Subject: Six-axis collaborative arm, 300 a year

Hello,

We are a specialist maker of workshop automation and sell through dealers. Their customers want a table-top, six-axis collaborative robot arm to load machines and pack boxes beside people. We expect to sell 300 a year.

It must carry 5 kg at the tool face, gripper included. With the tool pointing down it should reach at least 800 mm from the base's axis to the tool's. Every joint turns at 180°/s. Base and tool need at least 300° of turn each way, and the elbow must fold at least 140° from straight, to either side. It should return to a taught point within 0.1 mm. One strong person has to lift it onto a cart, so 25 kg is the limit. Our cabinet supplies 48 V, and the arm may draw 250 W on average.

Dealers already stock grippers for ISO 9409-1-50-4-M6 with an M8 eight-pin plug at 24 V. Their carts have four evenly spaced M8 holes and, midway between holes, two opposite 6 mm dowels, all on one 136 mm circle, and leave 180 mm for the foot.

If power fails, every joint must stay where it is. Users will teach points by guiding the arm by hand, with buttons near the tool. Workshops are dusty, and arms get wiped with a damp cloth. Above the base, no cable or screw head may stand out to catch a sleeve. A dealer must be able to change one joint's electronics on site with hand tools.

We aim at a making cost of 7,000 euros. We are a machining shop with two fitters for this product, about 11 hours an arm, and any special tooling has to pay for itself within two years.

Regards,
Product management

---

**1. What the shoulder has to hold**

The links are 425 and 405 mm. The wrist adds 95 mm with the tool down. At the required 800 mm the elbow is still bent about 65°, well away from the straight arm, where it loses a direction of motion.

Straight out, in the worst wrist pose, the payload hangs 830 + √(95² + 85²) = 957 mm from the shoulder: 5 × 9.81 × 0.957 = 47 N m. The links add about 66 N m by estimate. The shoulder must therefore hold 113 N m for as long as the user likes. The first wrist joint holds about 8 N m.

**2. An offset wrist, so that joints repeat**

Shoulder, elbow and first wrist axis are parallel; two more wrist axes follow, each square to the last. A wrist with three axes through one point is neater to calculate, but it needs a fork or nested drives made only for it. Here each joint is a closed module that carries the next link.

The forearm hangs on the elbow's output face, beside the upper arm. The controller is to stop it at 140° each way, though the model still allows 160°; the wrist would meet the shoulder at 162°.

**3. Two module sizes for six axes**

One size would be cheapest to make. But a large joint with its shell weighs about 4.6 kg and a small one 1.3 kg. Three large ones at the wrist would add 3 × 3.3 × 9.81 × 0.86 = 84 N m at the shoulder, and 113 + 84 = 197 N m is far over its gear's 126 N m average limit.

Three sizes would suit the elbow, which holds only about 50 N m by estimate, but would add another family of turned pieces, boards and caps. The cost aim settles it: three large modules and three small.

**4. Gears without play, motors that last**

One arcminute of play at 925 mm is 0.27 mm, so ordinary planetary gears miss the 0.1 mm target. Hollow strain wave reducers with crossed roller bearings are bought in sizes 25 and 14. With the flexspline held, the ratio is 101:1, so 180°/s is 3,030 rpm at the motor.

- Large: 113 / (101 × 0.73) = 1.53 N m of motor torque, against 1.7 rated. A closed, uncooled motor sustains about 16 kPa at its air gap: 16,000 × 2π × 0.030² × 0.020 = 1.8 N m. The 88 mm stator leaves 2.5 mm to the M5 holes round it, so there is no room for a wider one.
- Small: 8 N m held, against the gear's 13 N m average.

The large windings give about 40 V of back EMF at full speed, which leaves some of the 48 V to drive current.

Each joint has a 17-bit ring on the motor shaft and a 20-bit absolute ring on the output. The latter resolves 2π × 931 / 2²⁰ = 0.006 mm at full reach.

**5. Standing still without power**

A spring-applied brake sits on each motor shaft, where it can be small: 2 × 101 = 202 N m at a large joint, 0.3 × 101 = 30 N m at a wrist.

Holding all six open at full current would take (3 × 0.25 + 3 × 0.12) × 48 = 53 W. The boards halve the current once a brake is open, because the supply allows only 250 W. Brakes and gate drivers have their own supply rail, so opening it stops the arm without firmware.

**6. A harness through turning joints**

Slip rings at six joints would cost too much. A hardened tube through each module, 18 mm or 10 mm in bore, takes a slack harness that twists one turn each way. The same tube carries the output's angle back to its encoder. Plugs measure 9 mm across corners, so finished harness sections pass every tube.

There are no hard stops; the controller counts turns.

**7. Shells that grip the modules**

Links are A356 sand castings. Milling hollow tees from solid wastes most of the block, and dies for six shapes would hardly pay back at 300 to 600 castings a year.

A module slides into a pair of jaws with 0.2 mm of play a side. Two dowels locate it, and screws through inner ledges hold it. Each neck is fixed to the next output flange by radial screws; on a large joint these are twelve M4 at 184 / (0.050 × 12) = 307 N each, at peak torque.

The upper arm is two equal jaws and a tube, so one pattern serves both ends. Epoxy carries the seam at 184,000 / (π × 52² × 17.5) = 1.2 MPa, against some 15 MPa in a short lap-shear test, and screws back it up; the bond's ageing and fatigue are to be tested. In mid-tube, 98 mm across with a 4 mm wall, peak bending gives 184,000 × 49 / 1.31×10⁶ = 7 MPa, against about 60 MPa in fatigue.

**8. Nothing to catch, little to let in**

Rubber bands cover the neck screws and caps cover the module screws. Snap-in discs, with trim rings on the large caps, cover the cap screws. Above the foot, the few screws left in view are countersunk.

At each moving gap the band presses an acetal ring on the housing's face. Shaft seals and O-rings close the gear. Foam strips lie under the caps' edges, with a short break on each side where the edge drops to the tail.

**9. The two ends**

The tool plate follows the ISO pattern. Above it sit two buttons, the M8 socket and a light band. The foot is 157 mm across; its bolts stand in 15.5 mm recesses on narrow washers.

**Making**

- Castings: aged to T6, milled or turned, drilled and painted.
- Housings, end shields, encoder carriers, tool collar and plate: turned from 6061 bar. Output flanges: 7075.
- Motor shafts and cable tubes: 42CrMo4, ground on their seats.
- Caps and discs: moulded PC-ABS; trim rings, PC. At 900 a year of each size, machining them would take too much labour.
- Bands: compression-moulded EPDM.
- Wear rings and gaskets: laser cut, so no dies.
- Bought: reducers, frameless motors, brakes, bearings, encoders, seals, connectors.

**Assembly**

1. Bond the stator into its housing; fit rotor, shaft, bearings and end shield.
2. Add reducer and output flange in front, then brake and encoder carrier behind.
3. Push in the cable tube from the back and tighten its set screws through the flange's spigot.
4. Screw each module into its jaws.
5. Build up from the pedestal, threading the harness and bonding the upper arm's two seams on the way; pull each band over its screws.
6. Fit boards, gaskets, caps, rings and discs. Calibrate; test brakes and stops.

For service, the disc, any ring and the cap come off. With its three posts, cable tie and top plugs undone, the board lifts far enough to reach the two plugs beneath it. The joint stays closed.

**Check against the brief**

- 5 kg: on paper the gears hold 113 N m against 126 and the motors 1.53 against 1.7, about a tenth to spare on estimated link weights. These must be worked out from the model, and the motor's heat in its closed joint tested; the tilting moment on the gears' roller bearings is still to be checked.
- Reach 800 mm: met, 931 mm.
- 180°/s: 3,030 rpm is within reach unloaded, with 40 V of back EMF against 48 V. Whether the 8 V left drive enough current under load has to be worked out from the winding's data, then tested.
- Turn 300°, elbow 140°: met, 360° and 140°; the harness's life, at a full turn each way in a tube 114 or 86 mm long, is to be tested.
- 0.1 mm: to be tested.
- 25 kg: met. The pieces add up to about 21.6 kg, over our own 19.5 kg budget.
- 48 V: met. 250 W: missed as modelled. With 5 A for drives, 0.6 A for brakes and gate drivers and 0.5 A for logic the arm would draw 293 W, so the controller must slow the cycle to keep the drives' average at 250 / 48 − 1.1 = 4.1 A, which makes (4.1 + 1.1) × 48 = 250 W; this limit isn't in the model yet, and the time it costs is to be tested.
- Tool face, M8 socket, cart holes, 180 mm foot: met, with four M6 on 50 mm, eight poles at 24 V, four M8 and two 6 mm holes on 136 mm, and 157 mm across; the supply plug at the back reaches out past the foot.
- Holding without power: met on paper; 202 N m against 113, and 30 against 8. The sag while the brakes close is to be tested.
- Hand guiding: buttons provided; feel to be tested.
- Dust and damp cloth: open. The breaks in the foam and the 0.2 mm between jaws and housing lead to the drive board; both must be sealed, then tested.
- No cable or screw head standing out: met for the arm itself; a gripper's own lead hangs from the M8 socket and must be strapped close.
- Electronics changed on site: missed so far. It's met for the drive board, with a suction cup and a new cable tie; the new board must then be given the joint's zero and turn count. The motor's read head needs the encoder carrier out, and so the joint opened. The carrier must be reshaped so that this head, too, unscrews from behind; the room for it has to be worked out, and the model below doesn't have this change.
- 7,000 euros and tooling payback: not costed; both must be worked out from suppliers' prices before release. Shared modules, sand patterns and laser-cut seals serve them.
- 11 hours an arm: to be tested.

**Trade-offs we accept**

- The elbow module is heavier than its load needs.
- At 160° the wrist would stop 405 × 2 × π / 180 = 14 mm short of the shoulder and could crush a hand, so the controller must stop the elbow at 140°, which leaves 405 × 22 × π / 180 = 156 mm. Even there, some wrist poses bring the tool's edge to 405 × sin 40° − √(133² + 85²) − 53 = about 50 mm from the upper arm; the controller must bar every pose that leaves less than the 100 mm a hand needs. Both limits have to be safety-rated, and the model has neither so far.
- The bonded upper arm can't be taken apart.
- Contact is sensed from motor current and the difference between the encoders, so contact forces need testing before anyone works beside the arm. With shoulder, elbow and first wrist joint all at 180°/s, the straight arm's tool moves at π × (0.957 + 0.532 + 0.127) = 5.1 m/s, so near people a safety-rated speed limit, set from those tests, must slow it, at some cost in cycle time. Those tests, the encoder carrier, the missing seals and the controller's limits hold up release.

design.py (build123d, millimetres) builds the pieces and their assembly, and ends with product, the parts list, where each made piece names the folder of its shop programs. Its other words: bodies: what moves as one, the first standing still; joins: how the copies of a body hold; joints: a tree, each at 0 in the pose drawn; couples: gears, screws, belts and cables; cables: drawn only; order: each copy with the way it comes from, and how far; show: about six seconds of the product at work; stands: false if it is held, hung or bolted down; mounted: what a wall, door or bench holds; carries: the load of its use; yearly: how many are made in a year; spec: the ratings, loads, sizes and flows of such a product; drives: what moves each axis; tools: tool points with their payload; unit: two parts of one bought reducer or screw. Part 1 of 3:

FILE: design.py
"""Six-axis collaborative arm for 5 kg: six black joint modules in two sizes, gripped by the jaws of white cast links."""

import math
from bisect import bisect
from functools import cache
from itertools import accumulate
from types import SimpleNamespace as Sizes

from build123d import *


# ---------------------------------------------------------------- links and pose
UPPER_ARM, FOREARM = 425, 405  # axis to axis
FOREARM_STEP = 69  # from the elbow's output face back to the middle of the forearm
SHOULDER_ANGLE, ELBOW_ANGLE, TOOL_ANGLE = 40.3, 100, 37  # from upright; from straight; first button from the front

# ---------------------------------------------------------------- fits and threads
SLIP, BOND, SEAM_BOND = 0.02, 0.02, 0.05  # on the radius: pilots and spigots, glue lines in the modules, glue lines of the upper arm
JAW_PLAY = 0.2  # on the radius of a painted housing, which two dowels locate in its jaws
PRESS, THIN_PRESS, HUB_PRESS, SEAT_PLAY = 0.006, 0.004, 0.015, 0.012  # on the radius: journals (k5) of motor shaft and cable tube, wave generator, bearing seats H7
STRETCH = 0.007
LEAD, BREAK = 0.5, 0.3  # lead-in and edge chamfers
STOCK = 1.5  # on cast faces that are machined
MELT_RADIUS = 0.5  # in the inside corners of moulded pieces
REAM_STOCK, REAM_ROOM = 0.2, 0.6  # a blind dowel hole is drilled so much smaller and deeper
SINK = 0.2  # countersunk heads lie so deep
DRAW = 0.1  # a neck's countersinks lie so far beyond their screws, which pull it on to the flange's rim
PITCH = {2: 0.4, 2.5: 0.45, 3: 0.5, 4: 0.7, 5: 0.8, 6: 1, 12: 1, 20: 1.5}
CLEAR = {2: 2.4, 2.5: 2.9, 3: 3.4, 4: 4.5, 5: 5.5, 8: 9}
CAP_HEAD = {2: 3.8, 2.5: 4.5, 3: 5.5, 4: 7, 5: 8.5}  # ISO 4762
SUNK_HEAD = 2.24  # times the thread, ISO 10642


def spaced(count, first=0.0):
    return [first + 360 * k / count for k in range(count)]


def circle(r, angles, d, length=0, deep=0):
    """A ring of screws or pins: its radius, their angles, diameter and length, and how deep their holes are tapped or reamed."""
    return Sizes(r=r, angles=angles, d=d, length=length, deep=deep)


# ---------------------------------------------------------------- joint modules
# z runs from the output face to the cap, x toward the branch of the link that grips the module. Spans are (from z, to z).
FRONT = 1.2  # housing and jaws end so far short of the output face
SLANT = 21.5  # of the jaws' edge against the cap
CAP_GAP, CAP_STEP = 1.1, 0.5  # for the gasket under the cap's skirt; seam under its rim
GASKET = Sizes(thick=1.5, squeezed=1, wide=2.4, inset=0.2, half_span=140, tail_span=35)  # soft foam against dust
GROMMET = Sizes(brim=1.5, brim_thick=0.8, mouth=(2, 5.5), long=8.5, oversize=0.025)  # in the mouth of a cable tube
TIE = Sizes(wide=1.8, thick=0.8, head=2.5, hole=2.2, room=5)  # holds the harness on the board, in front of its plugs
BOARD, BOARD_SCREW_HOLE, NOTCH_CORNER = 1.6, 3.2, 1
WEAR_RING, WEAR_PLAY = 0.8, 0.25
BAND_SET = 0.3  # a gap band is so much wider than its seat, and presses the wear ring on the housing's face
SPRING, SPRING_SET = 1.5, 0.1  # room for a wave washer, and how far it is drawn into the bearing
WINDING_ROOM = (1, 1.5)  # in front of the stator's windings and behind them
FRONT_BOSS = Sizes(wall=3, room=1)  # of a large housing, round its front bearing; windings and magnets reach over it
POST_ANGLES, HEAD_ANGLES, MOTOR_LEAD, BRAKE_LEAD, HARNESS_LEAD, BRIDGE = spaced(3), (30, 90), 207, 128, 158, 270
KEY_PIN = Sizes(d=3, z=-2.5, notch=3.05, deep=4.5)  # clocks a neck on its spigot
TUBE_BOSS = Sizes(wall=5, high=5, stop=0.8, screw_z=-2.5, access=4)  # in an output flange: two set screws hold the cable tube there
TUBE_END = Sizes(seat=1, rim=2.5, thick=0.8)  # steps of a cable tube, for its bearing and its encoder ring
BRAKE_RIM = Sizes(high=2, wall=2)  # of end shield and encoder carrier, round the brake
BRAKE_DISC = Sizes(under=4, thick=1.5, air=0.2, teeth=12, play=0.03)  # it slides on the splines of its hub
HUB_COLLAR = 1.5  # the hub's splines end so far under the motor's encoder ring, clear of its read head
# Heights of the encoders over the brake's back
ENCODERS = Sizes(motor_ring=0.7, ceiling=4.2, bearing=4.6, floor=6.5, output_ring=7, wide=3, web=1, room=1, boss=1.8)
READ_HEAD = Sizes(gap=0.5, long=7.5, wide=7, slot=8, foot=2, tower=(2.2, 3.5), screw=5.3, pegs=(2.2, 2.2), peg_d=2, peg=2)
LAND, PAD_SET = Sizes(r=3, high=2), 0.4  # the drive board lies on three lands, and squeezes a thermal pad by so much
BEND = 3.2  # a cable's bend radius, times its diameter
# Connectors: deep, wide, high; pins: along, across, hole
SIGNAL_PLUG, SOCKET_PLUG, ENCODER_PLUG, LEAD_PLUG = (4, 5, 4), (4, 10, 4), (5, 8, 3), (5, 4, 3)
UPRIGHT_PLUG, SIDE_PLUG = (5, 7.5, 6), (9, 7.5, 5)  # of the harness: 9 across corners, so that one after the other they pass every cable tube
POWER_PINS, CONTROL_PINS = [(0, y, 1.8) for y in (-1.9, 1.9)], [(x, y, 0.8) for x in (-1, 1) for y in (-1, 1)]
SIGNAL_WIRE, TOOL_HARNESS = 1.2, 2.5  # diameters

LARGE = Sizes(
    name="Large", r=59, length=76, top=135, centre=63, neck=80,
    belly=[(0, 61.3), (28, 63.3), (55, 64), (80, 63.2), (100, 61.5), (124, 58.3)],  # z, radius of the jaws
    edge=99, slot=18, corners=(12, 10),  # the jaws' edge over the axis, half the gap between them, their corner radii
    band_r=57, band_w=10.5, seat_r=55.5,
    skirt=[(58.7, 77), (57.8, 100), (55.3, 127)], rim_r=46.5, wall=2.2, tail=-48,
    disc=Sizes(r=29.8, seat=130.6, crown=133.6, skirt_r=25.6, tongue=5, notch=None),
    # From here on the inside
    throat=[(57.3, 85), (53.5, 125)], ledge=(81, 88), ledge_r=43, ledge_from=-15, ledge_gap=14, spot=9.5,
    spigot_r=50, overlap=4, dish_r=43, web=6, pilot=2, pilot_r=32, tube_r=10, tube_bore=9, tube_bearing=(20, 27, 4),
    gear_r=55, gear=(16, 38), spline_r=42.5, flex_r=31, race_r=44.5, roller=3, cam=(8.5, 22),  # hat-type reducer, size 25
    gear_ring=(90, 1.8), spline_ring=(66, 1.3), seal=(30, 40, 4), nose_seal=(20, 28, 4),
    bearing=(30, 42, 7), bearings=(43.5, 73.5), lip_r=19, shoulder_r=16.9, washer=(36, 41.5, 0.4, 3),
    bore_r=12, nose_r=14, flat=13.5, rotor_seat=18, collar_r=20,
    stator_r=44, stator=(50.5, 70.5), stack=20, windings=(46.5, 74.5), relief_r=42.5, rotor_r=30, rotor=(54, 71), magnets=(50, 71), shield_r=55.5, shield_boss=25,
    brake_r=36, brake=(83, 99), disc_r=26.5, hub=(16.5, 18), ring_r=(16, 20), board=112, post=12, board_r=50, board_hole=14, pad=(12, 24),
    lead_r=39.5, lead=4, lead_slot=12, harness=5, motor_plug=(9, 16, 7), motor_pins=(4, 1.8), plug_x=46.5,
    neck_screws=circle(55.5, spaced(12, 15), 4, 12), neck_z=-4.7, key_length=10, set_angles=(56, 146), flange_screws=circle(38.5, spaced(16), 4, 12, 8),
    gear_screws=circle(51, spaced(12, 15), 4, 30, 9.5), shield_screws=circle(49, spaced(3), 3, 10, 6.5),
    jaw_screws=circle(49, [-96, -72, -48, -24, 24, 48, 72, 96], 5, 20, 9.5), dowels=circle(49, [-60, 60], 4, 20, 9),
    brake_screws=circle(31, spaced(3, 60), 3, 30, 7),
    grams=Sizes(flexspline=640, spline=440, cam=160, stator=460, rotor=250, brake=290, disc=10, hub=35, rings=(6, 11), tube_bearing=(2, 4)),
    rated=126, peak=184, motor="88 x 20, 48 V, 0.11 N m/A, 1.7 N m rated, 4.5 N m peak", size=25, holds=2,
)
SMALL = Sizes(
    name="Small", r=40, length=55, top=97, centre=40, neck=55,
    belly=[(0, 41.8), (18, 42.7), (35, 43), (55, 42.8), (86, 42)],
    edge=70, slot=11.5, corners=(9, 9),
    band_r=38, band_w=8, seat_r=37,
    skirt=[(39.7, 56), (39.4, 72), (38.9, 90)], rim_r=32, wall=2, tail=-32,
    # From here on the cap's end and the inside
    disc=Sizes(r=23.8, seat=96, crown=98.2, skirt_r=13, tongue=2.8, notch=(0.8, 5)),
    throat=[(38.4, 55), (37.3, 58), (37.3, 90)], ledge=(58.5, 63.5), ledge_r=27.5, ledge_from=-7, ledge_gap=8, spot=8,
    spigot_r=32, overlap=2.5, dish_r=26, web=4, pilot=1.5, pilot_r=17.6, tube_r=6, tube_bore=5, tube_bearing=(12, 18, 4),
    gear_r=35, gear=(11, 27.5), spline_r=25, flex_r=17.3, race_r=26, roller=2, cam=(6, 16),  # hat-type reducer, size 14
    gear_ring=(52, 1.5), spline_ring=(37, 1), seal=(17, 23, 3), nose_seal=(12, 16, 3),
    bearing=(17, 26, 5), bearings=(31.5, 51.5), lip_r=11, shoulder_r=9.9, washer=(21.5, 25.5, 0.25, 2.2),
    bore_r=6.5, nose_r=8, flat=7.5, rotor_seat=11, collar_r=12,
    stator_r=25, stator=(37, 52.7), stack=8, windings=(37, 52.7), relief_r=25.3, rotor_r=15, rotor=(39.5, 50), magnets=(39.5, 50), shield_pilot=(28, 53), shield_r=37, shield_boss=15,
    brake_r=21, brake=(59, 71), disc_r=14, hub=(9.3, 10.3), ring_r=(9, 13), board=82.5, post=8, board_r=35, board_hole=9, pad=(7, 10),
    lead_r=23.2, lead=2.5, lead_slot=8, harness=4, motor_plug=(7, 13, 5), motor_pins=(3, 1.1), plug_x=31,
    neck_screws=circle(37, spaced(8, 22.5), 3, 10), neck_z=-3.6, key_length=8, set_angles=(45, 135), flange_screws=circle(22, spaced(8, 22.5), 3, 10, 7),
    gear_screws=circle(32, spaced(8, 22.5), 3, 25, 9.5), shield_screws=circle(32.5, spaced(3), 3, 10, 8),
    jaw_screws=circle(32.5, [-90, -40, 40, 90], 4, 16, 9), dowels=circle(32.5, [-65, 65], 3, 14, 6),
    brake_screws=circle(17.5, spaced(3, 60), 2.5, 20, 4.3),
    grams=Sizes(flexspline=210, spline=125, cam=40, stator=66, rotor=20, brake=80, disc=2, hub=9, rings=(2, 5), tube_bearing=(1, 2)),
    rated=13, peak=33, motor="50 x 8, 48 V, 0.09 N m/A, 0.3 N m rated, 0.9 N m peak", size=14, holds=0.3,
)
for j in (LARGE, SMALL):
    j.post_r = j.brake_screws.r
    j.rim_of_flange = j.gear_r - 0.4  # a neck reaches into the housing's mouth as far as this rim, which keeps its screws over two diameters from its end
    j.spigot = j.band_w + 0.5
    j.floor = j.board + BOARD + j.post  # the cap's underside, where it sits on the posts
    j.rings = (j.brake[1] + ENCODERS.motor_ring, j.brake[1] + ENCODERS.output_ring)
    j.tie_r = BEND * j.harness + TIE.room / 2  # just past the harness's bend
    j.nose = j.cam[0] + j.nose_seal[2] + LEAD  # the motor shaft's front end
    j.brake_seat = j.brake[0] - j.brake_screws.deep + j.brake_screws.length  # of the screws through encoder carrier and brake
    j.set_screws = circle(j.tube_r + TUBE_BOSS.wall, j.set_angles, 3, 5)
    j.key_pin = circle(j.gear_r - 0.5, [0], KEY_PIN.d, j.key_length)
LARGE.shield_pilot = (LARGE.stator_r + BOND, LARGE.bearings[1])  # a large end shield is centred in the stator's own bore
RATIO = 101  # 200 and 202 teeth, flexspline held, circular spline driven

CAP_FLOOR = 2  # under the cap screws
TRIM = Sizes(r=37.3, inner_r=30)  # the ring in a large cap
DISC_WALL, TONGUE, BARB = 1.5, 1, 0.35  # a centre disc hides the cap screws; its six tongues snap in with 25 N and let go at 50 N to a suction cup, or to a blade in a small disc's notch
CATCH = (1.1, 0.7)  # the lip under a cap's floor that the tongues catch on: wide, high
LARGE.recess = [(TRIM.r + 0.3, LARGE.top), (TRIM.r, LARGE.floor + CAP_FLOOR)]
SMALL.recess = [(SMALL.disc.r + 0.25, SMALL.top), (SMALL.disc.r + 0.2, SMALL.disc.seat - GASKET.squeezed), (21.2, SMALL.disc.seat - GASKET.squeezed), (21, SMALL.floor + CAP_FLOOR)]
LARGE.disc_gasket, SMALL.disc_gasket = (TRIM.r - MELT_RADIUS, LARGE.recess[1][1]), (SMALL.disc.r, SMALL.recess[1][1])  # outer radius, z

# ---------------------------------------------------------------- white links
AROUND = 32  # points round a lofted section
# A branch: x and radius where it starts, its flare, where it runs into the barrel (cap side, flanks, output side),
# how much further out it does so between these, and its hollow (x, radius)
BASE_BRANCH = Sizes(x=LARGE.neck - LARGE.band_w, r=LARGE.band_r, flare=0.1, land=(64, 63.4, 63), swell=0, hollow=[(69, 48.5), (64, 52.7), (20, 57.5)], shelf=66)
WRIST_BRANCH = Sizes(x=SMALL.neck - SMALL.band_w, r=SMALL.band_r, flare=0.05, land=(44, 42.5, 42), swell=0, hollow=[(46.5, 30.5), (43, 34.3), (15, 37.8)], shelf=45)
ARM_BRANCH = Sizes(x=73, r=56.7, flare=0.15, land=(66, 63.4, 63), swell=6, hollow=[(63.5, 50.5), (59, 53.6), (20, 57.5)], shelf=62)
FORE_BRANCH = Sizes(x=62, r=36.3, flare=0.02, land=(45, 42.5, 43), swell=0, hollow=[(64, 31.8), (34, 32.3), (12, 37.2)], shelf=45)

ARM = Sizes(end=82, band_r=56.6, seat_r=55.3, spigot_r=52, spigot=17.5, dish_r=46.5, wall=4,
            waist=[(0, 56.6), (40, 52.7), (85, 49.7), (130.5, 49)])  # from an end of the tube, radius
ARM.length = UPPER_ARM - 2 * ARM.end
ARM.screws = circle(ARM.seat_r, spaced(10, 18), 3, 8)  # under the band
ARM.screws_z = -4.5
ARM.key_pin = circle(55, [0], KEY_PIN.d, 8)  # sets shoulder and elbow parallel while the seam's epoxy cures
ARM.pins = circle(58.6, spaced(2), 3, 10)  # the screws in view beside the band
ARM.pins_z, ARM.pins_sink = -14, 1.5

ELBOW_Z = SMALL.centre - FOREARM_STEP + LARGE.band_w
FORE_WALL = 4
FORE_ROWS = [  # outer side x, z; inner side x, z; half the width
    (FORE_BRANCH.x, SMALL.centre + FORE_BRANCH.r, FORE_BRANCH.x, SMALL.centre - FORE_BRANCH.r, FORE_BRANCH.r),
    (150, 74, 150, 4, 35), (230, 74.5, 230, 1.5, 36.5), (300, 77.5, 292, -1, 39.5), (352, 80.5, 320, -3, 42),
    (396, 79, 336, -5, 46), (432, 60.5, 344, -9, 51), (454.5, 23, 347.3, -14, 55),
    (FOREARM + LARGE.band_r, ELBOW_Z, FOREARM - LARGE.band_r, ELBOW_Z, LARGE.band_r),
]

PEDESTAL = Sizes(high=70, foot_r=78.5, rim=15, flare=[(70, 22), (62.5, 32), (58.5, 43)], bore_to=48, room_r=57,
                 bolts=circle(68, spaced(4, 45), 8), recess=15.5, recess_z=17,  # for M8 bolts on ISO 7092 washers
                 dowels=circle(68, spaced(2), 6, deep=8),
                 earth_z=54, socket_z=32, socket_face=58, socket_spot=30, socket_d=20)

# Tool face to ISO 9409-1-50-4-M6: pilot 63 h8, recess 31.5 H7, four M6 and a pin hole 6 H7 on a circle of 50
TOOL = Sizes(r=38, collar=-28, band=-33.5, lip=-34.7, face=-45, pilot_r=31.5, recess_r=15.75, recess=6.5, mouth=(20, 1),
             holes=circle(25, spaced(4, 45), 6, deep=8.5), pin=circle(25, [0], 6, deep=6.5),
             button_z=-18, button_d=14.5, button_floor=34.9, flat_r=36.9, buttons=(0, -90), socket=-45, thread=12,
             room_r=30, floor=-29.5, strip_r=32.5, band_bore=35, band_pilot=0.7, boss_r=14, board=-25, board_r=28,
             screws=circle(26, spaced(8, 22.5), 4, 10, 7), dowel=circle(26, [180], 3, 8, 4.5), board_screws=circle(10, spaced(2, 90), 3, 6, 6), standoff_r=3,
             back_r=23, spanner=9, port_notch=12, plug_r=19, harness_plug=(-15, -7.5), strip_lead=90, lead_slot=6)

ABOVE = (Align.CENTER, Align.CENTER, Align.MIN)
BELOW = (Align.CENTER, Align.CENTER, Align.MAX)
FAR = 200  # longer than any cut


# ---------------------------------------------------------------- sketching
def chamfered(corners):
    """An outline of (r, z) corners; a third number chamfers that corner."""
    points = []
    for k, (r, z, *size) in enumerate(corners):
        for other in (corners[k - 1], corners[(k + 1) % len(corners)]) if size else ():
            far = math.dist((r, z), other[:2])
            points.append((r + (other[0] - r) * size[0] / far, z + (other[1] - z) * size[0] / far))
        if not size:
            points.append((r, z))
    return points


def section(corners):
    """The half section of a round piece, to revolve about Z."""
    return Plane.XZ * Face(Wire.make_polygon(chamfered(corners)))


def annulus(inner, outer, low, high):
    return section([(inner, low), (outer, low), (outer, high), (inner, high)])


def polar(r, angle, z=0.0):
    return Vector(r * math.cos(math.radians(angle)), r * math.sin(math.radians(angle)), z)


def axial(ring, z, down=False):
    """Places on a hole circle in a face that looks up, or down."""
    return [Pos(polar(ring.r, a, z)) * Rot(180 * down, 0, 0) for a in ring.angles]


def radial(ring, z, under=0.0):
    """Places round a cylinder, looking outward."""
    return [Rot(0, 0, a) * Pos(ring.r - under, 0, z) * Rot(0, 90, 0) for a in ring.angles]


def bored(places, d, deep):
    with Locations(*places):
        Cylinder(d / 2, deep, align=BELOW, mode=Mode.SUBTRACT)


def drill_depth(ring):
    return ring.deep + 2 * PITCH[ring.d]


def tapped(places, ring):
    bored(places, ring.d, ring.deep)
    bored(places, ring.d - PITCH[ring.d], drill_depth(ring))


def reamed(places, ring):
    bored(places, ring.d, ring.deep)
    bored(places, ring.d - REAM_STOCK, ring.deep + REAM_ROOM)


def sink_d(d, sink=SINK):
    return SUNK_HEAD * d + 2 * sink


def countersunk(places, d, deep, sink=SINK):
    """The cone runs on above the face, which may slope."""
    mouth, over = sink_d(d, sink) / 2, 0.7 * sink
    with Locations(*places):
        add(Solid.revolve(section([(0, over), (mouth + over, over), (CLEAR[d] / 2, CLEAR[d] / 2 - mouth), (CLEAR[d] / 2, -deep), (0, -deep)]), 360, Axis.Z), mode=Mode.SUBTRACT)


def through(rows, at):
    """The value at a place on a smooth curve through rows (place, value); straight beyond their ends."""
    k = min(max(bisect(rows, (at,)) - 1, 0), len(rows) - 2)

    def slope(i):
        m = min(max(i, 1), len(rows) - 2)
        (x0, a), (x1, b), (x2, c) = rows[m - 1:m + 2]
        p, q = (b - a) / (x1 - x0), (c - b) / (x2 - x1)
        return p + (q - p) * (2 * rows[i][0] - x0 - x1) / (x2 - x0)

    (x0, a), (x1, b) = rows[k:k + 2]
    t, h = (at - x0) / (x1 - x0), x1 - x0
    if not 0 <= t <= 1:
        return a + slope(k) * (at - x0) if t < 0 else b + slope(k + 1) * (at - x1)
    return (1 + 2 * t) * (1 - t) ** 2 * a + t * (1 - t) ** 2 * h * slope(k) + t * t * (3 - 2 * t) * b + t * t * (t - 1) * h * slope(k + 1)


def crossing(f, low, high):
    """Where the rising function f passes zero."""
    for _ in range(22):
        middle = (low + high) / 2
        low, high = (middle, high) if f(middle) < 0 else (low, middle)
    return low


def lofted(sections, *tip):
    wires = [Wire([Edge.make_spline(list(s), periodic=True, parameters=list(range(len(s) + 1)))]) for s in sections]
    return Solid.make_loft(wires + [Vertex(*point) for point in tip])


# ---------------------------------------------------------------- skins of the white links
def meridian(j, branch, turn):
    """One line of a tee's skin, at an angle round its branch: a blend from the branch to the barrel, then round the barrel to its back.
    Points are x + i times the distance from the branch's axis, closer together in the blend."""
    side, up = math.sin(turn), math.cos(turn)

    def outside(point):
        z = j.centre + point.imag * up
        past_end = max(-z, z - j.belly[-1][0], 0) / (0.7 * j.r)
        return (point.real ** 2 + (point.imag * side) ** 2) / through(j.belly, z) ** 2 + past_end ** 3 - 1

    def barrel(angle):
        ray = complex(math.cos(angle), math.sin(angle))
        return ray * crossing(lambda far: outside(ray * far), 0, 2.2 * j.r)

    reach = 1 / math.hypot(side / branch.land[1], up / branch.land[0 if up > 0 else 2]) + branch.swell * (2 * side * up) ** 2
    landing = crossing(lambda angle: barrel(angle).imag - reach, 0, math.pi / 2)
    p, q = complex(branch.x, branch.r), barrel(landing)
    u, v = (way / abs(way) * 0.38 * abs(q - p) for way in (complex(-1, branch.flare), barrel(landing + 0.01) - q))
    line = [(1 - t) ** 3 * p + 3 * t * (1 - t) ** 2 * (p + u) + 3 * t * t * (1 - t) * (q - v) + t ** 3 * q for t in (k / 16 for k in range(16))]
    line += [barrel(landing + (math.pi - landing) * k / 40) for k in range(41)]
    run = [0, *accumulate(abs(b - a) for a, b in zip(line, line[1:]))]
    close = min(1, (run[16] / run[-1] / 0.36) ** 1.1)
    steps = [0, *accumulate(close + (1 - close) * math.sin(min(k / 18, 1) * math.pi / 2) ** 4 for k in range(28))]
    points = [through(list(zip(run, line)), run[-1] * step / steps[-1]) for step in steps[:-1]]
    return [(point.real, point.imag * side, j.centre + point.imag * up) for point in points]


def tee(j, branch):
    """A barrel about Z and a branch along X in one smooth skin; the barrel's round ends are cut off afterwards."""
    lines = [meridian(j, branch, math.radians(a)) for a in spaced(AROUND)]
    return lofted(zip(*lines), (-through(j.belly, j.centre), 0, j.centre))


def forearm_body(wall=0.0):
    """The forearm from the wrist's branch to the elbow's neck; with a wall, the room inside it."""
    run = [0, *accumulate(math.dist(a[:4], b[:4]) for a, b in zip(FORE_ROWS, FORE_ROWS[1:]))]
    row = lambda k: [through(list(zip(run, column)), run[-1] * k / 20) for column in zip(*FORE_ROWS)]
    sections = []
    for k in range(21):
        (x0, z0, x1, z1, half), ahead = row(k), row(k + 0.1)
        outer = Vector(x0, 0, z0) + Vector(ahead[1] - z0, 0, x0 - ahead[0]).normalized() * wall
        inner = Vector(x1, 0, z1) - Vector(ahead[3] - z1, 0, x1 - ahead[2]).normalized() * wall
        middle, out = (outer + inner) / 2 + Vector(0, 0, wall / 2 * (k / 20) ** 8), (outer - inner) / 2
        sections.append([middle + out * way.X + Vector(0, (half - wall) * way.Y, 0) for way in (polar(1, a) for a in spaced(AROUND))])
    return lofted(sections)


def slant(j, lift=0.0):
    """The plane of the jaws' edge."""
    return Plane((0, 0, j.edge + lift), x_dir=polar(1, 0).rotate(Axis.Y, -SLANT), z_dir=Vector(0, 0, 1).rotate(Axis.Y, -SLANT))


def branch_end(j, x):
    """The end of a branch, looking out of it."""
    return Plane((x, 0, j.centre), x_dir=(0, 0, 1), z_dir=(1, 0, 0))


ELBOW_END = Plane((FOREARM, 0, SMALL.centre - FOREARM_STEP), x_dir=(1, 0, 0), z_dir=(0, 0, -1))


def jaw_room(j, branch):
    """The cored hollow of a tee, with the two ledges that the module is screwed to."""
    mouth, inner = branch.hollow[0][0], branch.hollow[-1][1]
    low_r, (high_r, high) = j.throat[0][0], j.throat[-1]
    with BuildPart() as ledges:
        with BuildSketch(Plane.XY.offset(j.ledge[0] - STOCK)):
            with Locations((j.ledge_from, 0)):
                Rectangle(branch.shelf - j.ledge_from, FAR, align=(Align.MIN, Align.CENTER))
            Circle(j.ledge_r, mode=Mode.SUBTRACT)
            Rectangle(FAR, 2 * j.ledge_gap, mode=Mode.SUBTRACT)
        extrude(amount=j.ledge[1] - j.ledge[0] + STOCK + 1)
    with BuildPart() as room:
        revolve(section([(0, -j.r), (low_r, -j.r), *j.throat, (high_r, high + j.r), (0, high + j.r)]), Axis.Z)
        revolve(branch_end(j, 0) * section([(0, 0), (0, mouth), *[(r, x) for x, r in branch.hollow], (inner, 0)]), Axis((0, 0, j.centre), (1, 0, 0)))
        add(ledges.part, mode=Mode.SUBTRACT)
    return room.part


def slot_outline(j):
    """One side of the gap between the jaws, seen from the back: (y, z, corner radius)."""
    top = j.edge - j.r * math.tan(math.radians(SLANT)) - 3.3
    run_out = 0.3 * j.r
    return [(j.slot + run_out, FRONT + 3 - run_out * 0.4, 0), (j.slot, FRONT + 3, j.corners[0]), (j.slot, top, j.corners[1]), (j.slot + run_out, top + run_out * 0.6, 0)]


def cut_jaws(j, branch):
    """Opens a tee into a pair of jaws for a module: hollow, rim, slanted edge, bore, gap, and the holes in the ledges."""
    add(jaw_room(j, branch), mode=Mode.SUBTRACT)
    with Locations((0, 0, FRONT)):
        Box(2.6 * j.r, FAR, FAR, align=BELOW, mode=Mode.SUBTRACT)
    with Locations(slant(j).location):
        Box(FAR, FAR, FAR, align=ABOVE, mode=Mode.SUBTRACT)
    revolve(section([(0, 0), (j.r + LEAD + FRONT, 0), (j.r, FRONT + LEAD), (j.r, j.ledge[0]), (0, j.ledge[0])]), Axis.Z, mode=Mode.SUBTRACT)
    side = slot_outline(j)
    corners = side + [(-y, z, r) for y, z, r in reversed(side)]
    gap = Face(Wire.make_polygon([c[:2] for c in corners]))
    for y, z, r in corners:
        gap = gap.fillet_2d(r, [gap.vertices().sort_by_distance((y, z, 0))[0]]) if r else gap
    extrude(Plane.YZ.offset(-0.55 * j.r) * gap, j.r, dir=(-1, 0, 0), mode=Mode.SUBTRACT)
    bored(axial(j.jaw_screws, j.ledge[1] + 3), j.spot, 3)
    bored(axial(j.jaw_screws, j.ledge[1]), CLEAR[j.jaw_screws.d], j.ledge[1] - j.ledge[0])
    bored(axial(j.dowels, j.ledge[1] + 3), j.dowels.d + 0.03, j.ledge[1] - j.ledge[0] + 3)


def cut_notch(end, bore_r, overlap=0.0):
    """For a key pin."""
    with Locations(end.location * Pos(bore_r, 0, overlap)):
        Box(12, KEY_PIN.notch, KEY_PIN.deep + overlap, align=BELOW, mode=Mode.SUBTRACT)


NECK_SINK = SINK + DRAW / 2


def neck_sinks(j, end):
    return [end.location * p for p in radial(j.neck_screws, j.neck_z - DRAW)]


def cut_neck(j, end):
    """Makes a neck fit the output flange of a module of size j, whose output face is the plane end: notch for the key pin, and screws under the band."""
    countersunk(neck_sinks(j, end), j.neck_screws.d, j.seat_r - j.spigot_r + 1, NECK_SINK)
    cut_notch(end, j.spigot_r, j.overlap)


def neck_sizes(j):
    """A band's seat, the lip beyond it and the bore for the spigot."""
    return Sizes(seat_r=j.seat_r, wide=j.band_w, lip_r=j.rim_of_flange, overlap=j.overlap, bore_r=j.spigot_r, deep=j.spigot + 1)


ARM_NECK = Sizes(seat_r=ARM.seat_r, wide=ARM.end - ARM_BRANCH.x, lip_r=ARM.seat_r, overlap=0, bore_r=ARM.spigot_r, deep=ARM.spigot + 1.5)
FORE_NECK = Sizes(**{**vars(neck_sizes(LARGE)), "deep": LARGE.band_w + 3})


def add_neck(end, n):
    axis, lip = Axis(end.origin, end.z_dir), [(n.lip_r, 0), (n.lip_r, n.overlap)] if n.overlap else []
    revolve(end * section([(0, -n.wide - 1), (n.seat_r, -n.wide - 1), (n.seat_r, 0), *lip, (0, n.overlap)]), axis)
    revolve(end * section([(0, -n.deep), (n.bore_r, -n.deep), (n.bore_r, n.overlap - LEAD), (n.bore_r + LEAD, n.overlap), (0, n.overlap)]), axis, mode=Mode.SUBTRACT)


def joint_shell(j, branch):
    end = branch_end(j, j.neck)
    with BuildPart() as shell:
        add(tee(j, branch))
        add_neck(end, neck_sizes(j))
        cut_jaws(j, branch)
        cut_neck(j, end)
    return shell.part


def make_base_shell():
    return joint_shell(LARGE, BASE_BRANCH)


def make_wrist_shell():
    return joint_shell(SMALL, WRIST_BRANCH)


def make_arm_jaw():
    end = branch_end(LARGE, ARM.end)
    with BuildPart() as jaw:
        add(tee(LARGE, ARM_BRANCH))
        add_neck(end, ARM_NECK)
        cut_jaws(LARGE, ARM_BRANCH)
        cut_notch(end, ARM.spigot_r)
        countersunk([end.location * p for p in radial(ARM.screws, ARM.screws_z)], ARM.screws.d, 5)
        countersunk([end.location * p for p in radial(ARM.pins, ARM.pins_z)], ARM.pins.d, 8, ARM.pins_sink)
    return jaw.part


def forearm_skin():
    return tee(SMALL, FORE_BRANCH).fuse(forearm_body(), glue=True)


def make_forearm():
    with BuildPart() as forearm:
        add(forearm_skin())
        add_neck(ELBOW_END, FORE_NECK)
        cut_jaws(SMALL, FORE_BRANCH)
        add(forearm_body(FORE_WALL), mode=Mode.SUBTRACT)
        cut_neck(LARGE, ELBOW_END)
    return forearm.part


def arm_waist(less=0.0, start=0.0):
    """Points (r, z) along the upper arm's tube, or a wall inside it."""
    zs = [start + (ARM.length - 2 * start) * k / 12 for k in range(13)]
    return [(through(ARM.waist, min(z, ARM.length - z)) - less, z) for z in zs]


def arm_tube_end():
    """The spigot at z = 0, from its bore round to the tube."""
    return [(ARM.dish_r, -ARM.spigot), (ARM.spigot_r - SEAM_BOND, -ARM.spigot, LEAD), (ARM.spigot_r - SEAM_BOND, 0), (ARM.waist[0][1], 0)]


ARM_TUBE_ENDS = [Location(), Pos(0, 0, ARM.length) * Rot(180, 0, 0)]
ARM_ROOM_FROM = 14  # the hollow widens behind the spigot


def make_arm_tube():
    inside, end = arm_waist(ARM.wall, ARM_ROOM_FROM), chamfered(arm_tube_end())
    end = [inside[0], (ARM.dish_r, 2), *end]
    with BuildPart() as tube:
        with BuildSketch(Plane.XZ):
            with BuildLine():
                Polyline(*end)
                Spline(*arm_waist())
                Polyline(*[(r, ARM.length - z) for r, z in end])
                Spline(*inside)
            make_face()
        revolve(axis=Axis.Z)
        for ring, z in ((ARM.screws, ARM.screws_z), (ARM.pins, ARM.pins_z), (ARM.key_pin, KEY_PIN.z)):
            bored([e * p for e in ARM_TUBE_ENDS for p in radial(ring, z, ring.r - ARM.spigot_r)], ring.d, ARM.spigot_r - ARM.dish_r + 1)
    return tube.part


PEDESTAL_END = Plane.XY.offset(PEDESTAL.high)
EARTH_SCREW = circle(LARGE.band_r + 0.2, [0], 3, 12)
BASE_SOCKET = circle(PEDESTAL.socket_face, [-90], PEDESTAL.socket_d)


def pedestal_flare():
    p = PEDESTAL
    return Spline((p.foot_r - LEAD, p.rim), *p.flare, (LARGE.band_r, p.high - LARGE.band_w), tangents=[(-1, 0.7), (-0.02, 1)])


def pedestal_outline():
    """From the flare over the neck, down the cast hollow and round the foot."""
    p, j, bore, top = PEDESTAL, LARGE, LARGE.spigot_r, PEDESTAL.high + LARGE.overlap
    return chamfered([(j.band_r, p.high - j.band_w), (j.seat_r, p.high - j.band_w), (j.seat_r, p.high), (j.rim_of_flange, p.high), (j.rim_of_flange, top, BREAK),
                      (bore, top, LEAD), (bore, p.bore_to), (bore - STOCK, p.bore_to), (p.room_r, 0), (p.foot_r, 0, BREAK), (p.foot_r, p.rim - BREAK), (p.foot_r - LEAD, p.rim)])


def make_pedestal():
    p, j = PEDESTAL, LARGE
    with BuildPart() as pedestal:
        with BuildSketch(Plane.XZ):
            with BuildLine():
                pedestal_flare()
                Polyline(*pedestal_outline())
            make_face()
        revolve(axis=Axis.Z)
        cut_neck(j, PEDESTAL_END)
        bored(axial(p.bolts, p.high), p.recess, p.high - p.recess_z)
        bored(axial(p.bolts, p.recess_z), CLEAR[p.bolts.d], p.recess_z)  # four M8 floor bolts
        reamed(axial(p.dowels, 0, down=True), p.dowels)
        countersunk(radial(EARTH_SCREW, p.earth_z), EARTH_SCREW.d, 8)
        bored(radial(BASE_SOCKET, p.socket_z, -20), p.socket_spot, 20)
        bored(radial(BASE_SOCKET, p.socket_z), p.socket_d, 14)  # M20 x 1.5
    return pedestal.part


def housing_outline(j):
    """As turned: outside from the front to the back, then the bores from the back to the front."""
    seal_r, seat_r, seat = j.seal[1] / 2, j.bearing[1] / 2 + SEAT_PLAY, j.bearings[0]
    pilot_r, pilot = j.shield_pilot
    stator_r, gear_r, floor = j.stator_r + BOND, j.gear_r + SLIP, j.stator[0] if j is LARGE else j.windings[0] - WINDING_ROOM[0]
    mouth = [(pilot_r, pilot - BREAK), (stator_r, pilot - BREAK, BREAK)] * (pilot_r > stator_r)
    step = [(j.stator_r - 2, j.stator[0]), (j.stator_r - 2, floor)] * (floor < j.stator[0])
    return Sizes(
        outside=[(j.r - JAW_PLAY, FRONT, BREAK), (j.r - JAW_PLAY, j.length, BREAK)],
        back=[(pilot_r, j.length, LEAD), *mouth, (stator_r, j.stator[0]), *step, (seat_r, floor, LEAD), (seat_r, seat), (j.lip_r, seat)],
        front=[(j.lip_r, j.gear[1] + j.seal[2]), (seal_r, j.gear[1] + j.seal[2]), (seal_r, j.gear[1], BREAK), (gear_r, j.gear[1]), (gear_r, FRONT, LEAD)])


def housing_relief(j):
    """Under a large stator's windings, between the bearing's boss and the stack's shoulder: inner and outer radius, and its floor."""
    return j.bearing[1] / 2 + FRONT_BOSS.wall, j.relief_r, j.windings[0] - WINDING_ROOM[0]


def housing(j):
    o = housing_outline(j)
    with BuildPart() as part:
        revolve(section(o.outside + o.back + o.front), Axis.Z)
        if j is LARGE:
            revolve(annulus(*housing_relief(j), j.stator[0]), Axis.Z, mode=Mode.SUBTRACT)
        tapped(axial(j.gear_screws, j.gear[1], down=True), j.gear_screws)
        tapped(axial(j.jaw_screws, j.length), j.jaw_screws)
        tapped(axial(j.shield_screws, j.length), j.shield_screws)
        reamed(axial(j.dowels, j.length), j.dowels)
    return part.part


def radial_slot(start, end, angle, wide):
    """A slot with round ends, in the sketch in hand, between two radii."""
    SlotCenterPoint(polar((start + end) / 2, angle), polar(end, angle), wide)


def shield_outline(j):
    """As turned. The rear bearing's boss stands inside the windings; a rim centres the brake."""
    (pilot_r, pilot), boss = j.shield_pilot, j.bearings[1]
    seat_r, seat = j.bearing[1] / 2 + SEAT_PLAY, boss + j.bearing[2] + SPRING
    rim_r, rim = j.brake_r + BRAKE_RIM.wall, j.brake[0] + BRAKE_RIM.high
    return Sizes(
        front=[*[(j.shield_boss, boss), (j.shield_boss, pilot)] * (boss < pilot), (pilot_r - SLIP, pilot, LEAD), (pilot_r - SLIP, j.length), (j.shield_r, j.length, BREAK)],
        back=[(j.shield_r, j.ledge[0], BREAK), (rim_r, j.ledge[0]), (rim_r, rim, BREAK)],
        bore=[(j.brake_r + SLIP, rim, BREAK), (j.brake_r + SLIP, j.brake[0]), (j.lip_r, j.brake[0]), (j.lip_r, seat), (seat_r, seat), (seat_r, boss, LEAD)])


def shield_relief(j):
    """Over the windings: inner and outer radius, and its floor."""
    return j.shield_boss, j.relief_r, j.windings[1] + WINDING_ROOM[1]


def lead_slot(j):
    """Open to the rim, so that the motor's lead is laid in with its plug on, and the stator may be bonded 5 degrees off."""
    return j.lead_r + 1.5, j.shield_r + 1


def end_shield(j):
    o, thick, (inner, outer, floor) = shield_outline(j), j.ledge[0] - j.shield_pilot[1], shield_relief(j)
    with BuildPart() as part:
        revolve(section(o.front + o.back + o.bore), Axis.Z)
        revolve(annulus(inner, outer, j.bearings[1], floor), Axis.Z, mode=Mode.SUBTRACT)
        with BuildSketch(Plane.XY.offset(j.bearings[1])):
            radial_slot(*lead_slot(j), MOTOR_LEAD, j.lead_slot)
        extrude(amount=j.brake[1] - j.bearings[1], mode=Mode.SUBTRACT)
        bored(axial(j.jaw_screws, j.ledge[0]), CLEAR[j.jaw_screws.d], thick)
        bored(axial(j.dowels, j.ledge[0]), j.dowels.d + 0.2, thick)
        countersunk(axial(j.shield_screws, j.ledge[0]), j.shield_screws.d, thick)
        bored(axial(j.brake_screws, j.brake[0]), j.brake_screws.d, j.brake[0] - floor)
    return part.part


def shaft_outline(j):
    """From the nose to the back end."""
    journal, nose, width = j.bearing[0] / 2 + PRESS, j.nose_r + HUB_PRESS, j.bearing[2]
    rotor_r, hub_r, ring_r = j.rotor_seat - BOND, j.nose_r - BOND, j.flat - BOND
    front, back, collar = j.bearings[0] + width, j.bearings[1], j.rotor[0] - 1.5
    return Sizes(
        front=[(nose, j.nose, BREAK), (nose, j.cam[1]), (journal, j.cam[1], BREAK), (journal, front), (j.shoulder_r, front), (j.shoulder_r, collar), (j.collar_r, collar, BREAK)],
        back=[(j.collar_r, j.rotor[0]), (rotor_r, j.rotor[0]), (rotor_r, j.rotor[1] + LEAD, LEAD), (j.shoulder_r, j.rotor[1] + LEAD), (j.shoulder_r, back), (journal, back),
              (journal, j.brake[0] + 1, 0.2), (hub_r, j.brake[0] + 1), (hub_r, j.brake[1], BREAK), (ring_r, j.brake[1]), (ring_r, j.rings[0] + ENCODERS.wide, BREAK)])


def shaft_flats(j):
    """Spans of the flats that drive the wave generator and the brake's hub."""
    return [(j.nose, j.cam[1] - 1), (j.brake[0] + 2, j.brake[1])]


def motor_shaft(j):
    o = shaft_outline(j)
    with BuildPart() as part:
        revolve(section([(j.bore_r, j.nose), *o.front, *o.back, (j.bore_r, j.rings[0] + ENCODERS.wide)]), Axis.Z)
        for low, high in shaft_flats(j):
            with Locations((j.flat, 0, low)):
                Box(2, 2 * j.nose_r, high - low, align=(Align.MIN, Align.CENTER, Align.MIN), mode=Mode.SUBTRACT)
    return part.part


TUBE_EDGE = 0.2  # chamfer where the cable leaves the tube
TUBE_MOUTH = 2  # radius of a small tube's back mouth, which turns inside the harness's bend
TUBE_FRONT = TUBE_BOSS.stop - TUBE_BOSS.high


def flange_outline(j):
    """As turned: the dish is milled deeper round the boss."""
    spigot_r, pilot_r, boss = j.spigot_r - SLIP, j.pilot_r - SLIP, -TUBE_BOSS.high
    return Sizes(
        front=[(spigot_r, -j.spigot, LEAD), (spigot_r, j.overlap), (j.rim_of_flange, j.overlap, BREAK)],
        back=[(j.rim_of_flange, j.web, BREAK), (pilot_r, j.web), (pilot_r, j.web + j.pilot, LEAD)],
        bore=[(j.tube_r, j.web + j.pilot, LEAD), (j.tube_r, TUBE_FRONT), (j.tube_bore, TUBE_FRONT)],
        dish=[(j.tube_bore, boss), (j.dish_r, boss), (j.dish_r, -j.spigot, BREAK)])


def on_spigot(j, ring, z):
    return radial(ring, z, ring.r - j.spigot_r)


def output_flange(j):
    o, wall = flange_outline(j), j.spigot_r - j.dish_r + 1
    with BuildPart() as part:
        revolve(section(o.front + o.back + o.bore + o.dish), Axis.Z)
        revolve(annulus(j.set_screws.r, j.dish_r, -TUBE_BOSS.high, 0), Axis.Z, mode=Mode.SUBTRACT)
        bored(axial(j.flange_screws, j.web), CLEAR[j.flange_screws.d], j.web)
        bored(on_spigot(j, j.neck_screws, j.neck_z), j.neck_screws.d, wall)
        bored(on_spigot(j, j.key_pin, KEY_PIN.z), KEY_PIN.d, wall)
        bored(on_spigot(j, j.set_screws, TUBE_BOSS.screw_z), TUBE_BOSS.access, wall)
        bored(radial(j.set_screws, TUBE_BOSS.screw_z), j.set_screws.d, TUBE_BOSS.wall + 1)
    return part.part


def tube_outline(j):
    """It brings the output's angle to the back, where it runs in a bearing beside its encoder ring. With the set screws loose it draws out backward, ring and all."""
    shank, journal, seat_r, rim_r = j.tube_r - SLIP, j.tube_r + THIN_PRESS, j.tube_r + TUBE_END.seat - BOND, j.tube_r + TUBE_END.rim
    bearing, ring = j.brake[1] + ENCODERS.bearing, j.rings[1] + ENCODERS.wide
    shoulder, end = bearing + j.tube_bearing[2], ring + TUBE_END.thick
    return [(shank, TUBE_FRONT, BREAK), (shank, bearing - 1), (journal, bearing - 1), (journal, shoulder), (seat_r, shoulder), (seat_r, ring), (rim_r, ring), (rim_r, end),
            (j.tube_bore, end) if j is SMALL else (j.tube_bore, end, TUBE_EDGE), (j.tube_bore, TUBE_FRONT, TUBE_EDGE)]


def cable_tube(j):
    with BuildPart() as part:
        revolve(section(tube_outline(j)), Axis.Z)
        if j is SMALL:
            fillet(part.faces().sort_by(Axis.Z)[-1].inner_wires()[0].edges(), TUBE_MOUTH)
    return part.part


def carrier_sizes(j):
    e, back, seat_r = ENCODERS, j.brake[1], j.tube_bearing[1] / 2
    return Sizes(r=j.brake_r + BRAKE_RIM.wall, low=back - BRAKE_RIM.high, top=j.board - LAND.high, ceiling=back + e.ceiling, floor=back + e.floor,
                 seat_r=seat_r + SEAT_PLAY, boss_r=seat_r + e.boss, boss=back + e.bearing + j.tube_bearing[2], rooms=[j.hub[1] + 0.5, j.ring_r[1] + e.room],
                 slots=[(j.ring_r[0] - 2, j.brake_r + 3), (seat_r + e.boss + READ_HEAD.slot / 2 + 0.2, j.brake_r + 3)])


def carrier_outline(j, top):
    c = carrier_sizes(j)
    return [(c.r, c.low, BREAK), (c.r, top), (c.rooms[1], top), (c.rooms[1], c.boss), (c.seat_r, c.boss, BREAK), (c.seat_r, c.ceiling), (c.rooms[0], c.ceiling),
            (c.rooms[0], j.brake[1]), (j.brake_r + SLIP, j.brake[1]), (j.brake_r + SLIP, c.low, BREAK)]


def head_seats(j):
    """Places under the sensing face of a head that reads a ring of the output ring's size: the motor's head hangs under the carrier, the output's stands on it."""
    c, x = carrier_sizes(j), j.ring_r[1] + READ_HEAD.gap
    return [Rot(0, 0, a) * Pos(x, 0, z) * Rot(turn, 0, 0) for a, z, turn in zip(HEAD_ANGLES, (c.ceiling, c.floor), (180, 0))]


HEAD_SCREW, HEAD_PEG = circle(0, [0], 2, 5, 3.5), circle(0, [0], READ_HEAD.peg_d, deep=READ_HEAD.peg + 0.3)
HEAD_SCREW_AT, HEAD_PEGS_AT = Pos(READ_HEAD.screw, 0), [Pos(READ_HEAD.pegs[0], side * READ_HEAD.pegs[1]) for side in (-1, 1)]
POST_STUD = 6


def board_lands(j):
    return circle(j.post_r, POST_ANGLES, 3, deep=POST_STUD - 0.5)


def encoder_carrier(j):
    """Centred on the brake, it holds the cable tube's bearing and both read heads, walls the two rings off from each other, and takes the drive board's heat."""
    c = carrier_sizes(j)
    with BuildPart() as part:
        revolve(section(carrier_outline(j, c.top)), Axis.Z)
        revolve(annulus(c.boss_r, c.rooms[1], c.floor, c.boss), Axis.Z, mode=Mode.SUBTRACT)
        with Locations(*axial(board_lands(j), c.top)):
            Cylinder(LAND.r, LAND.high, align=ABOVE)
        for slot, angle, (low, high) in zip(c.slots, HEAD_ANGLES, ((c.low, c.ceiling), (c.floor, c.top))):
            with BuildSketch(Plane.XY.offset(low)):
                radial_slot(*slot, angle, READ_HEAD.slot)
            extrude(amount=high - low, mode=Mode.SUBTRACT)
        tapped([seat * HEAD_SCREW_AT for seat in head_seats(j)], HEAD_SCREW)
        reamed([seat * peg for seat in head_seats(j) for peg in HEAD_PEGS_AT], HEAD_PEG)
        tapped(axial(board_lands(j), j.board), board_lands(j))
        bored(axial(j.brake_screws, c.top), CLEAR[j.brake_screws.d], c.top - j.brake[1])
        bored(axial(j.brake_screws, c.top), CAP_HEAD[j.brake_screws.d] + 0.5, c.top - j.brake_seat)
    return part.part


def flat_ring(inner, outer, low, high):
    with BuildPart() as part:
        revolve(annulus(inner, outer, low, high), Axis.Z)
    return part.part


def wear_ring_radii(j):
    return j.rim_of_flange + WEAR_PLAY, j.gear_r + 3

def wear_ring(j):
    """The sliding face seal of a joint's gap."""
    return flat_ring(*wear_ring_radii(j), 0, WEAR_RING)


def gap_band(seat_r, outer_r, low, high):
    """Rubber, stretched over the screws of a neck."""
    return flat_ring(seat_r * (1 - STRETCH), outer_r, low, high)


def joint_band(j):
    return gap_band(j.seat_r, j.band_r, -j.band_w, FRONT - WEAR_RING + BAND_SET)


def motor_pins(j):
    """Three phases, and the thermistor in the windings."""
    pitch, hole = j.motor_pins
    return [(0, (k - 1.5) * pitch, hole) for k in range(3)] + [(x, 1.5 * pitch, CONTROL_PINS[0][2]) for x in (-1, 1)]


def over_rim(board_r, angle, d, plug):
    """A lead that rises through a notch in a board's rim and bends over into a right-angle socket on top; heights count from the board's underside."""
    bend, high = BEND * d, plug[2] / 2 + 0.4
    mouth = board_r - 1.5 - bend
    clear = mouth + math.sqrt((bend - d / 2) ** 2 - (bend - high) ** 2) - 0.4
    return Sizes(angle=angle, d=d, wide=d + 1.5, notch=round(clear, 1), rise=Vector(mouth + bend, 0, BOARD + high - bend), end=Vector(mouth, 0, BOARD + high),
                 plug=Rot(0, 0, angle) * Pos(mouth - plug[0] / 2, 0, BOARD))


def rim_leads(j):
    return {"motor": over_rim(j.board_r, MOTOR_LEAD, j.lead, j.motor_plug), "brake": over_rim(j.board_r, BRAKE_LEAD, SIGNAL_WIRE, LEAD_PLUG),
            **{name: over_rim(j.board_r, a, SIGNAL_WIRE, ENCODER_PLUG) for name, a in zip(("motor encoder", "output encoder"), HEAD_ANGLES)}}


def rim_notches(leads):
    """Of a board: the radius where each starts, its angle and its width."""
    return [(lead.notch, lead.angle, lead.wide) for lead in leads]


def round_board(radius, hole, screws, plugs, notches, ties=()):
    with BuildPart() as part:
        with BuildSketch():
            Circle(radius)
            if hole:
                Circle(hole, mode=Mode.SUBTRACT)
            for start, angle, wide in notches:
                with Locations(polar(start + radius / 2, angle)):
                    RectangleRounded(radius, wide, NOTCH_CORNER, rotation=angle, mode=Mode.SUBTRACT)
            holes = [(p.position, BOARD_SCREW_HOLE) for p in axial(screws, 0)] + [(p, TIE.hole) for p in ties]
            holes += [((place * Pos(x, y)).position, d) for _, place, pins in plugs.values() for x, y, d in pins]
            for at, d in holes:
                with Locations((at.X, at.Y)):
                    Circle(d / 2, mode=Mode.SUBTRACT)
        extrude(amount=BOARD)
    return part.part


def tie_holes(j):
    return [polar(j.tie_r, HARNESS_LEAD) + polar(side * (j.harness + TIE.thick) / 2, HARNESS_LEAD + 90) for side in (-1, 1)]


def drive_board(j):
    return round_board(j.board_r, j.board_hole, board_lands(j), plug_places(j), rim_notches(rim_leads(j).values()), tie_holes(j))


# ---------------------------------------------------------------- caps and trim
def ease(*corners):
    """Rounds these corners of the sketch in hand."""
    for r, z in corners:
        fillet(vertices().sort_by_distance((r, z, 0))[0], MELT_RADIUS)


def cap_form(j, wall=0.0):
    """The cap as a solid of revolution; with a wall, the room inside it."""
    (low_r, low), middle, (seam_r, seam) = [(r - wall, z) for r, z in j.skirt]
    rim_r, top = seam_r - (0 if wall else CAP_STEP), j.top - wall
    with BuildPart() as form:
        with BuildSketch(Plane.XZ):
            with BuildLine():
                ThreePointArc((low_r, low), middle, (seam_r, seam))
                if not wall:
                    Line((seam_r, seam), (rim_r, seam))
                TangentArc((rim_r, seam), (j.rim_r, top), tangent=(-0.12, 1))
                recess = [(j.recess[0][0] + wall, top), (j.recess[-1][0] + wall, j.floor)] if wall else j.recess
                Polyline((j.rim_r, top), *recess, (0, recess[-1][1]), (0, low), (low_r, low))
            make_face()
            ease(recess[0] if wall else recess[-1])
        revolve(axis=Axis.Z)
    return form.part


def cap_posts(j):
    return circle(j.post_r, POST_ANGLES, 3, 6)


def under_skirt(j):
    """All that lies below the cap's edge: the edge follows the jaws, and ends in a tail that meets the housing."""
    edge = lambda x: (x, j.edge + CAP_GAP + x * math.tan(math.radians(SLANT)))
    with BuildPart() as part:
        with BuildSketch(Plane.XZ):
            Polygon((-FAR, 0), (FAR, 0), edge(FAR), edge(j.tail + 1.5), (j.tail, j.skirt[0][1]), (-FAR, j.skirt[0][1]), align=None)
        extrude(amount=FAR, both=True)
    return part.part


def cap(j):
    with BuildPart() as part:
        add(cap_form(j))
        add(cap_form(j, j.wall), mode=Mode.SUBTRACT)
        add(under_skirt(j), mode=Mode.SUBTRACT)
        revolve(annulus(0, j.disc.skirt_r + CATCH[0], j.floor - CATCH[1], j.floor), Axis.Z)
        bored([Pos(0, 0, j.floor + CAP_FLOOR)], 2 * j.disc.skirt_r, CAP_FLOOR + CATCH[1])
        bored(axial(cap_posts(j), j.floor + CAP_FLOOR), CLEAR[3], CAP_FLOOR)
    return part.part


def gasket_edge(j, inset):
    """Points in the plane of the jaws' edge that lie so far inside the cap's skirt."""
    slope, rows = math.tan(math.radians(SLANT)), [(z, r) for r, z in j.skirt]
    angles = [GASKET.half_span * k / 4 for k in range(-4, 5)]
    points = [polar(through(rows, j.edge + CAP_GAP + polar(j.r, a).X * slope) - inset, a) for a in angles]
    return [(p.X * math.hypot(1, slope), p.Y) for p in points]


def tail_edge(j, inset):
    """The same under the cap's tail, on the housing's back face."""
    return [tuple(polar(j.skirt[0][0] - inset, 180 + GASKET.tail_span * k))[:2] for k in (-1, 0, 1)]


def gasket(j, points):
    """An arc of foam that the cap squeezes by a third."""
    outer, inner = points(j, GASKET.inset), points(j, GASKET.inset + GASKET.wide)
    with BuildPart() as part:
        with BuildSketch():
            with BuildLine():
                for edge in (outer, inner):
                    for k in range(0, len(edge) - 1, 2):
                        ThreePointArc(*edge[k:k + 3])
                Line(outer[0], inner[0])
                Line(outer[-1], inner[-1])
            make_face()
        extrude(amount=GASKET.thick, dir=(0, 0, 1))
    return part.part


def disc_gasket(j):
    return flat_ring(j.disc_gasket[0] - GASKET.wide, j.disc_gasket[0], 0, GASKET.thick)


def make_trim_ring():
    """A shallow cone that hides the cap screws; the centre disc holds it down on its gasket."""
    t, floor, seat, top = TRIM, LARGE.disc_gasket[1] + GASKET.squeezed, LARGE.disc.seat, LARGE.top - 0.5
    root = (t.r - 1.5, top - 2.1)
    with BuildPart() as part:
        with BuildSketch(Plane.XZ):
            Polygon(*chamfered([(t.r - 0.3, floor, BREAK), (t.r, top), (t.r - 0.5, top), (t.inner_r, seat), (t.inner_r - 2.5, seat), (t.inner_r - 2.5, seat - 1.2),
                                (t.inner_r + 0.8, seat - 1.2), root, (t.r - 1.4, floor)]), align=None)
            ease(root)
        revolve(axis=Axis.Z)
    return part.part


def tongue_outside(j):
    """From the brim down over the barb."""
    skirt, catch = j.disc.skirt_r - 0.02, j.floor - CATCH[1] - 0.05
    return [(skirt, j.disc.seat), (skirt, catch), (j.disc.skirt_r + BARB, catch - BARB), (skirt - 0.2, catch - 1.6)]


def centre_disc(j):
    d, outside = j.disc, tongue_outside(j)
    edge, root, tip = (d.r - 0.1, d.seat + 1), (d.skirt_r - TONGUE - 0.05, d.seat), outside[-1][1]
    with BuildPart() as part:
        with BuildSketch(Plane.XZ):
            with BuildLine():
                TangentArc((0, d.crown), edge, tangent=(1, 0))
                Polyline(edge, (d.r, d.seat), *outside, (d.skirt_r - TONGUE + 0.05, tip), root)
                TangentArc((0, d.crown - DISC_WALL), root, tangent=(1, 0))
                Line((0, d.crown - DISC_WALL), (0, d.crown))
            make_face()
            ease(root)
        revolve(axis=Axis.Z)
        with BuildSketch(Plane.XY.offset(tip)):
            Circle(d.skirt_r + 2)
            Circle(d.skirt_r - 3, mode=Mode.SUBTRACT)
            with PolarLocations(d.skirt_r, 6):
                Rectangle(8, d.tongue, mode=Mode.SUBTRACT)
        extrude(amount=d.seat - tip, taper=2, mode=Mode.SUBTRACT)
        if d.notch:
            with Locations((-d.r, 0, d.seat)):
                Box(2 * d.notch[0], d.notch[1], d.crown - d.seat, align=ABOVE, mode=Mode.SUBTRACT)
    return part.part


# ---------------------------------------------------------------- tool unit, in the frame of the last output flange
def collar_outline():
    t, j, bore = TOOL, SMALL, SMALL.spigot_r
    pilot_r, pilot = t.band_bore - 0.1, t.collar - t.band_pilot
    return Sizes(
        top=[(j.rim_of_flange, j.overlap, BREAK), (j.rim_of_flange, 0), (j.seat_r, 0), (j.seat_r, -j.band_w), (t.r, -j.band_w)],
        bottom=[(t.r, t.collar), (pilot_r, t.collar), (pilot_r, pilot, BREAK), (t.strip_r, pilot), (t.strip_r, t.band, BREAK)],
        bore=[(t.boss_r, t.band, LEAD), (t.boss_r, t.floor), (t.room_r, t.floor), (t.room_r, -j.spigot - 0.5), (bore, -j.spigot - 0.5), (bore, j.overlap, LEAD)])


TOOL_PORTS = circle(TOOL.button_floor, [*TOOL.buttons, TOOL.socket], TOOL.thread)
LEAD_SLOT = (TOOL.board_r - 2, TOOL.strip_r - 1, TOOL.floor + 0.6)  # from, to, up to z: for the light strip's lead and its plug
STRIP_LEAD = over_rim(TOOL.board_r, TOOL.strip_lead, SIGNAL_WIRE, LEAD_PLUG)


def make_tool_collar():
    t, o = TOOL, collar_outline()
    with BuildPart() as part:
        revolve(section(o.top + o.bottom + o.bore), Axis.Z)
        cut_neck(SMALL, Plane.XY)
        with Locations(*radial(circle(t.flat_r, t.buttons, 0), t.button_z)):
            Box(-SMALL.band_w - t.collar + 0.2, t.r, 3, align=ABOVE, mode=Mode.SUBTRACT)
        bored(radial(TOOL_PORTS, t.button_z, -5), t.button_d, 5)
        bored(radial(TOOL_PORTS, t.button_z), t.thread, 8)  # M12 x 1
        bored(axial(t.screws, t.floor), CLEAR[t.screws.d], t.floor - t.band)
        bored(axial(t.dowel, t.floor), t.dowel.d + 0.03, t.floor - t.band)
        with BuildSketch(Plane.XY.offset(t.band)):
            radial_slot(*LEAD_SLOT[:2], t.strip_lead, t.lead_slot)
        extrude(amount=LEAD_SLOT[2] - t.band, mode=Mode.SUBTRACT)
    return part.part


def plate_outline():
    t = TOOL
    return Sizes(
        top=[(t.boss_r - SLIP, t.floor, LEAD), (t.boss_r - SLIP, t.band), (t.r, t.band)],
        face=[(t.r, t.lip, BREAK), (t.pilot_r, t.lip), (t.pilot_r, t.face, LEAD)],
        recess=[(t.mouth[0], t.face, BREAK), (t.mouth[0], t.face + t.mouth[1]), (t.recess_r, t.face + t.mouth[1], BREAK), (t.recess_r, t.face + t.recess)])


def make_tool_plate():
    t, o = TOOL, plate_outline()
    with BuildPart() as part:
        revolve(section([(0, t.floor), *o.top, *o.face, *o.recess, (0, t.face + t.recess)]), Axis.Z)
        with Locations(*axial(t.board_screws, t.floor)):
            Cylinder(t.standoff_r, t.board - t.floor, align=ABOVE)
        tapped(axial(t.holes, t.face, down=True), t.holes)
        reamed(axial(t.pin, t.face, down=True), t.pin)
        tapped(axial(t.screws, t.band), t.screws)
        tapped(axial(t.board_screws, t.board), t.board_screws)
        reamed(axial(t.dowel, t.band), t.dowel)
    return part.part


def light_band_outline():
    t, top = TOOL, TOOL.collar - 0.1  # the plate's screws pull on metal, not on the band
    return [(t.band_bore, top, BREAK), (t.r, top), (t.r, t.band), (t.band_bore, t.band)]


def make_light_band():
    with BuildPart() as part:
        revolve(section(light_band_outline()), Axis.Z)
    return part.part


def tool_notches():
    """The tool board goes in and out past the buttons and the socket."""
    return rim_notches([STRIP_LEAD]) + [(TOOL.back_r - 0.5, a, TOOL.port_notch) for a in TOOL_PORTS.angles]


def make_tool_board():
    return round_board(TOOL.board_r, 0, TOOL.board_screws, tool_plug_places(), tool_notches())


def make_large_housing(): return housing(LARGE)
def make_small_housing(): return housing(SMALL)
def make_large_end_shield(): return end_shield(LARGE)
def make_small_end_shield(): return end_shield(SMALL)
def make_large_motor_shaft(): return motor_shaft(LARGE)
def make_small_motor_shaft(): return motor_shaft(SMALL)
def make_large_output_flange(): return output_flange(LARGE)
def make_small_output_flange(): return output_flange(SMALL)
def make_large_cable_tube(): return cable_tube(LARGE)
def make_small_cable_tube(): return cable_tube(SMALL)
def make_large_encoder_carrier(): return encoder_carrier(LARGE)
def make_small_encoder_carrier(): return encoder_carrier(SMALL)
def make_large_wear_ring(): return wear_ring(LARGE)
def make_small_wear_ring(): return wear_ring(SMALL)
def make_large_gap_band(): return joint_band(LARGE)
def make_small_gap_band(): return joint_band(SMALL)
def make_arm_band(): return gap_band(ARM.seat_r, ARM.band_r, 0.1 - ARM_NECK.wide, -0.1)
def make_large_drive_board(): return drive_board(LARGE)
def make_small_drive_board(): return drive_board(SMALL)
def make_large_cap(): return cap(LARGE)
def make_small_cap(): return cap(SMALL)
def make_large_cap_gasket(): return gasket(LARGE, gasket_edge)
def make_small_cap_gasket(): return gasket(SMALL, gasket_edge)
def make_large_tail_gasket(): return gasket(LARGE, tail_edge)
def make_small_tail_gasket(): return gasket(SMALL, tail_edge)
def make_large_disc_gasket(): return disc_gasket(LARGE)
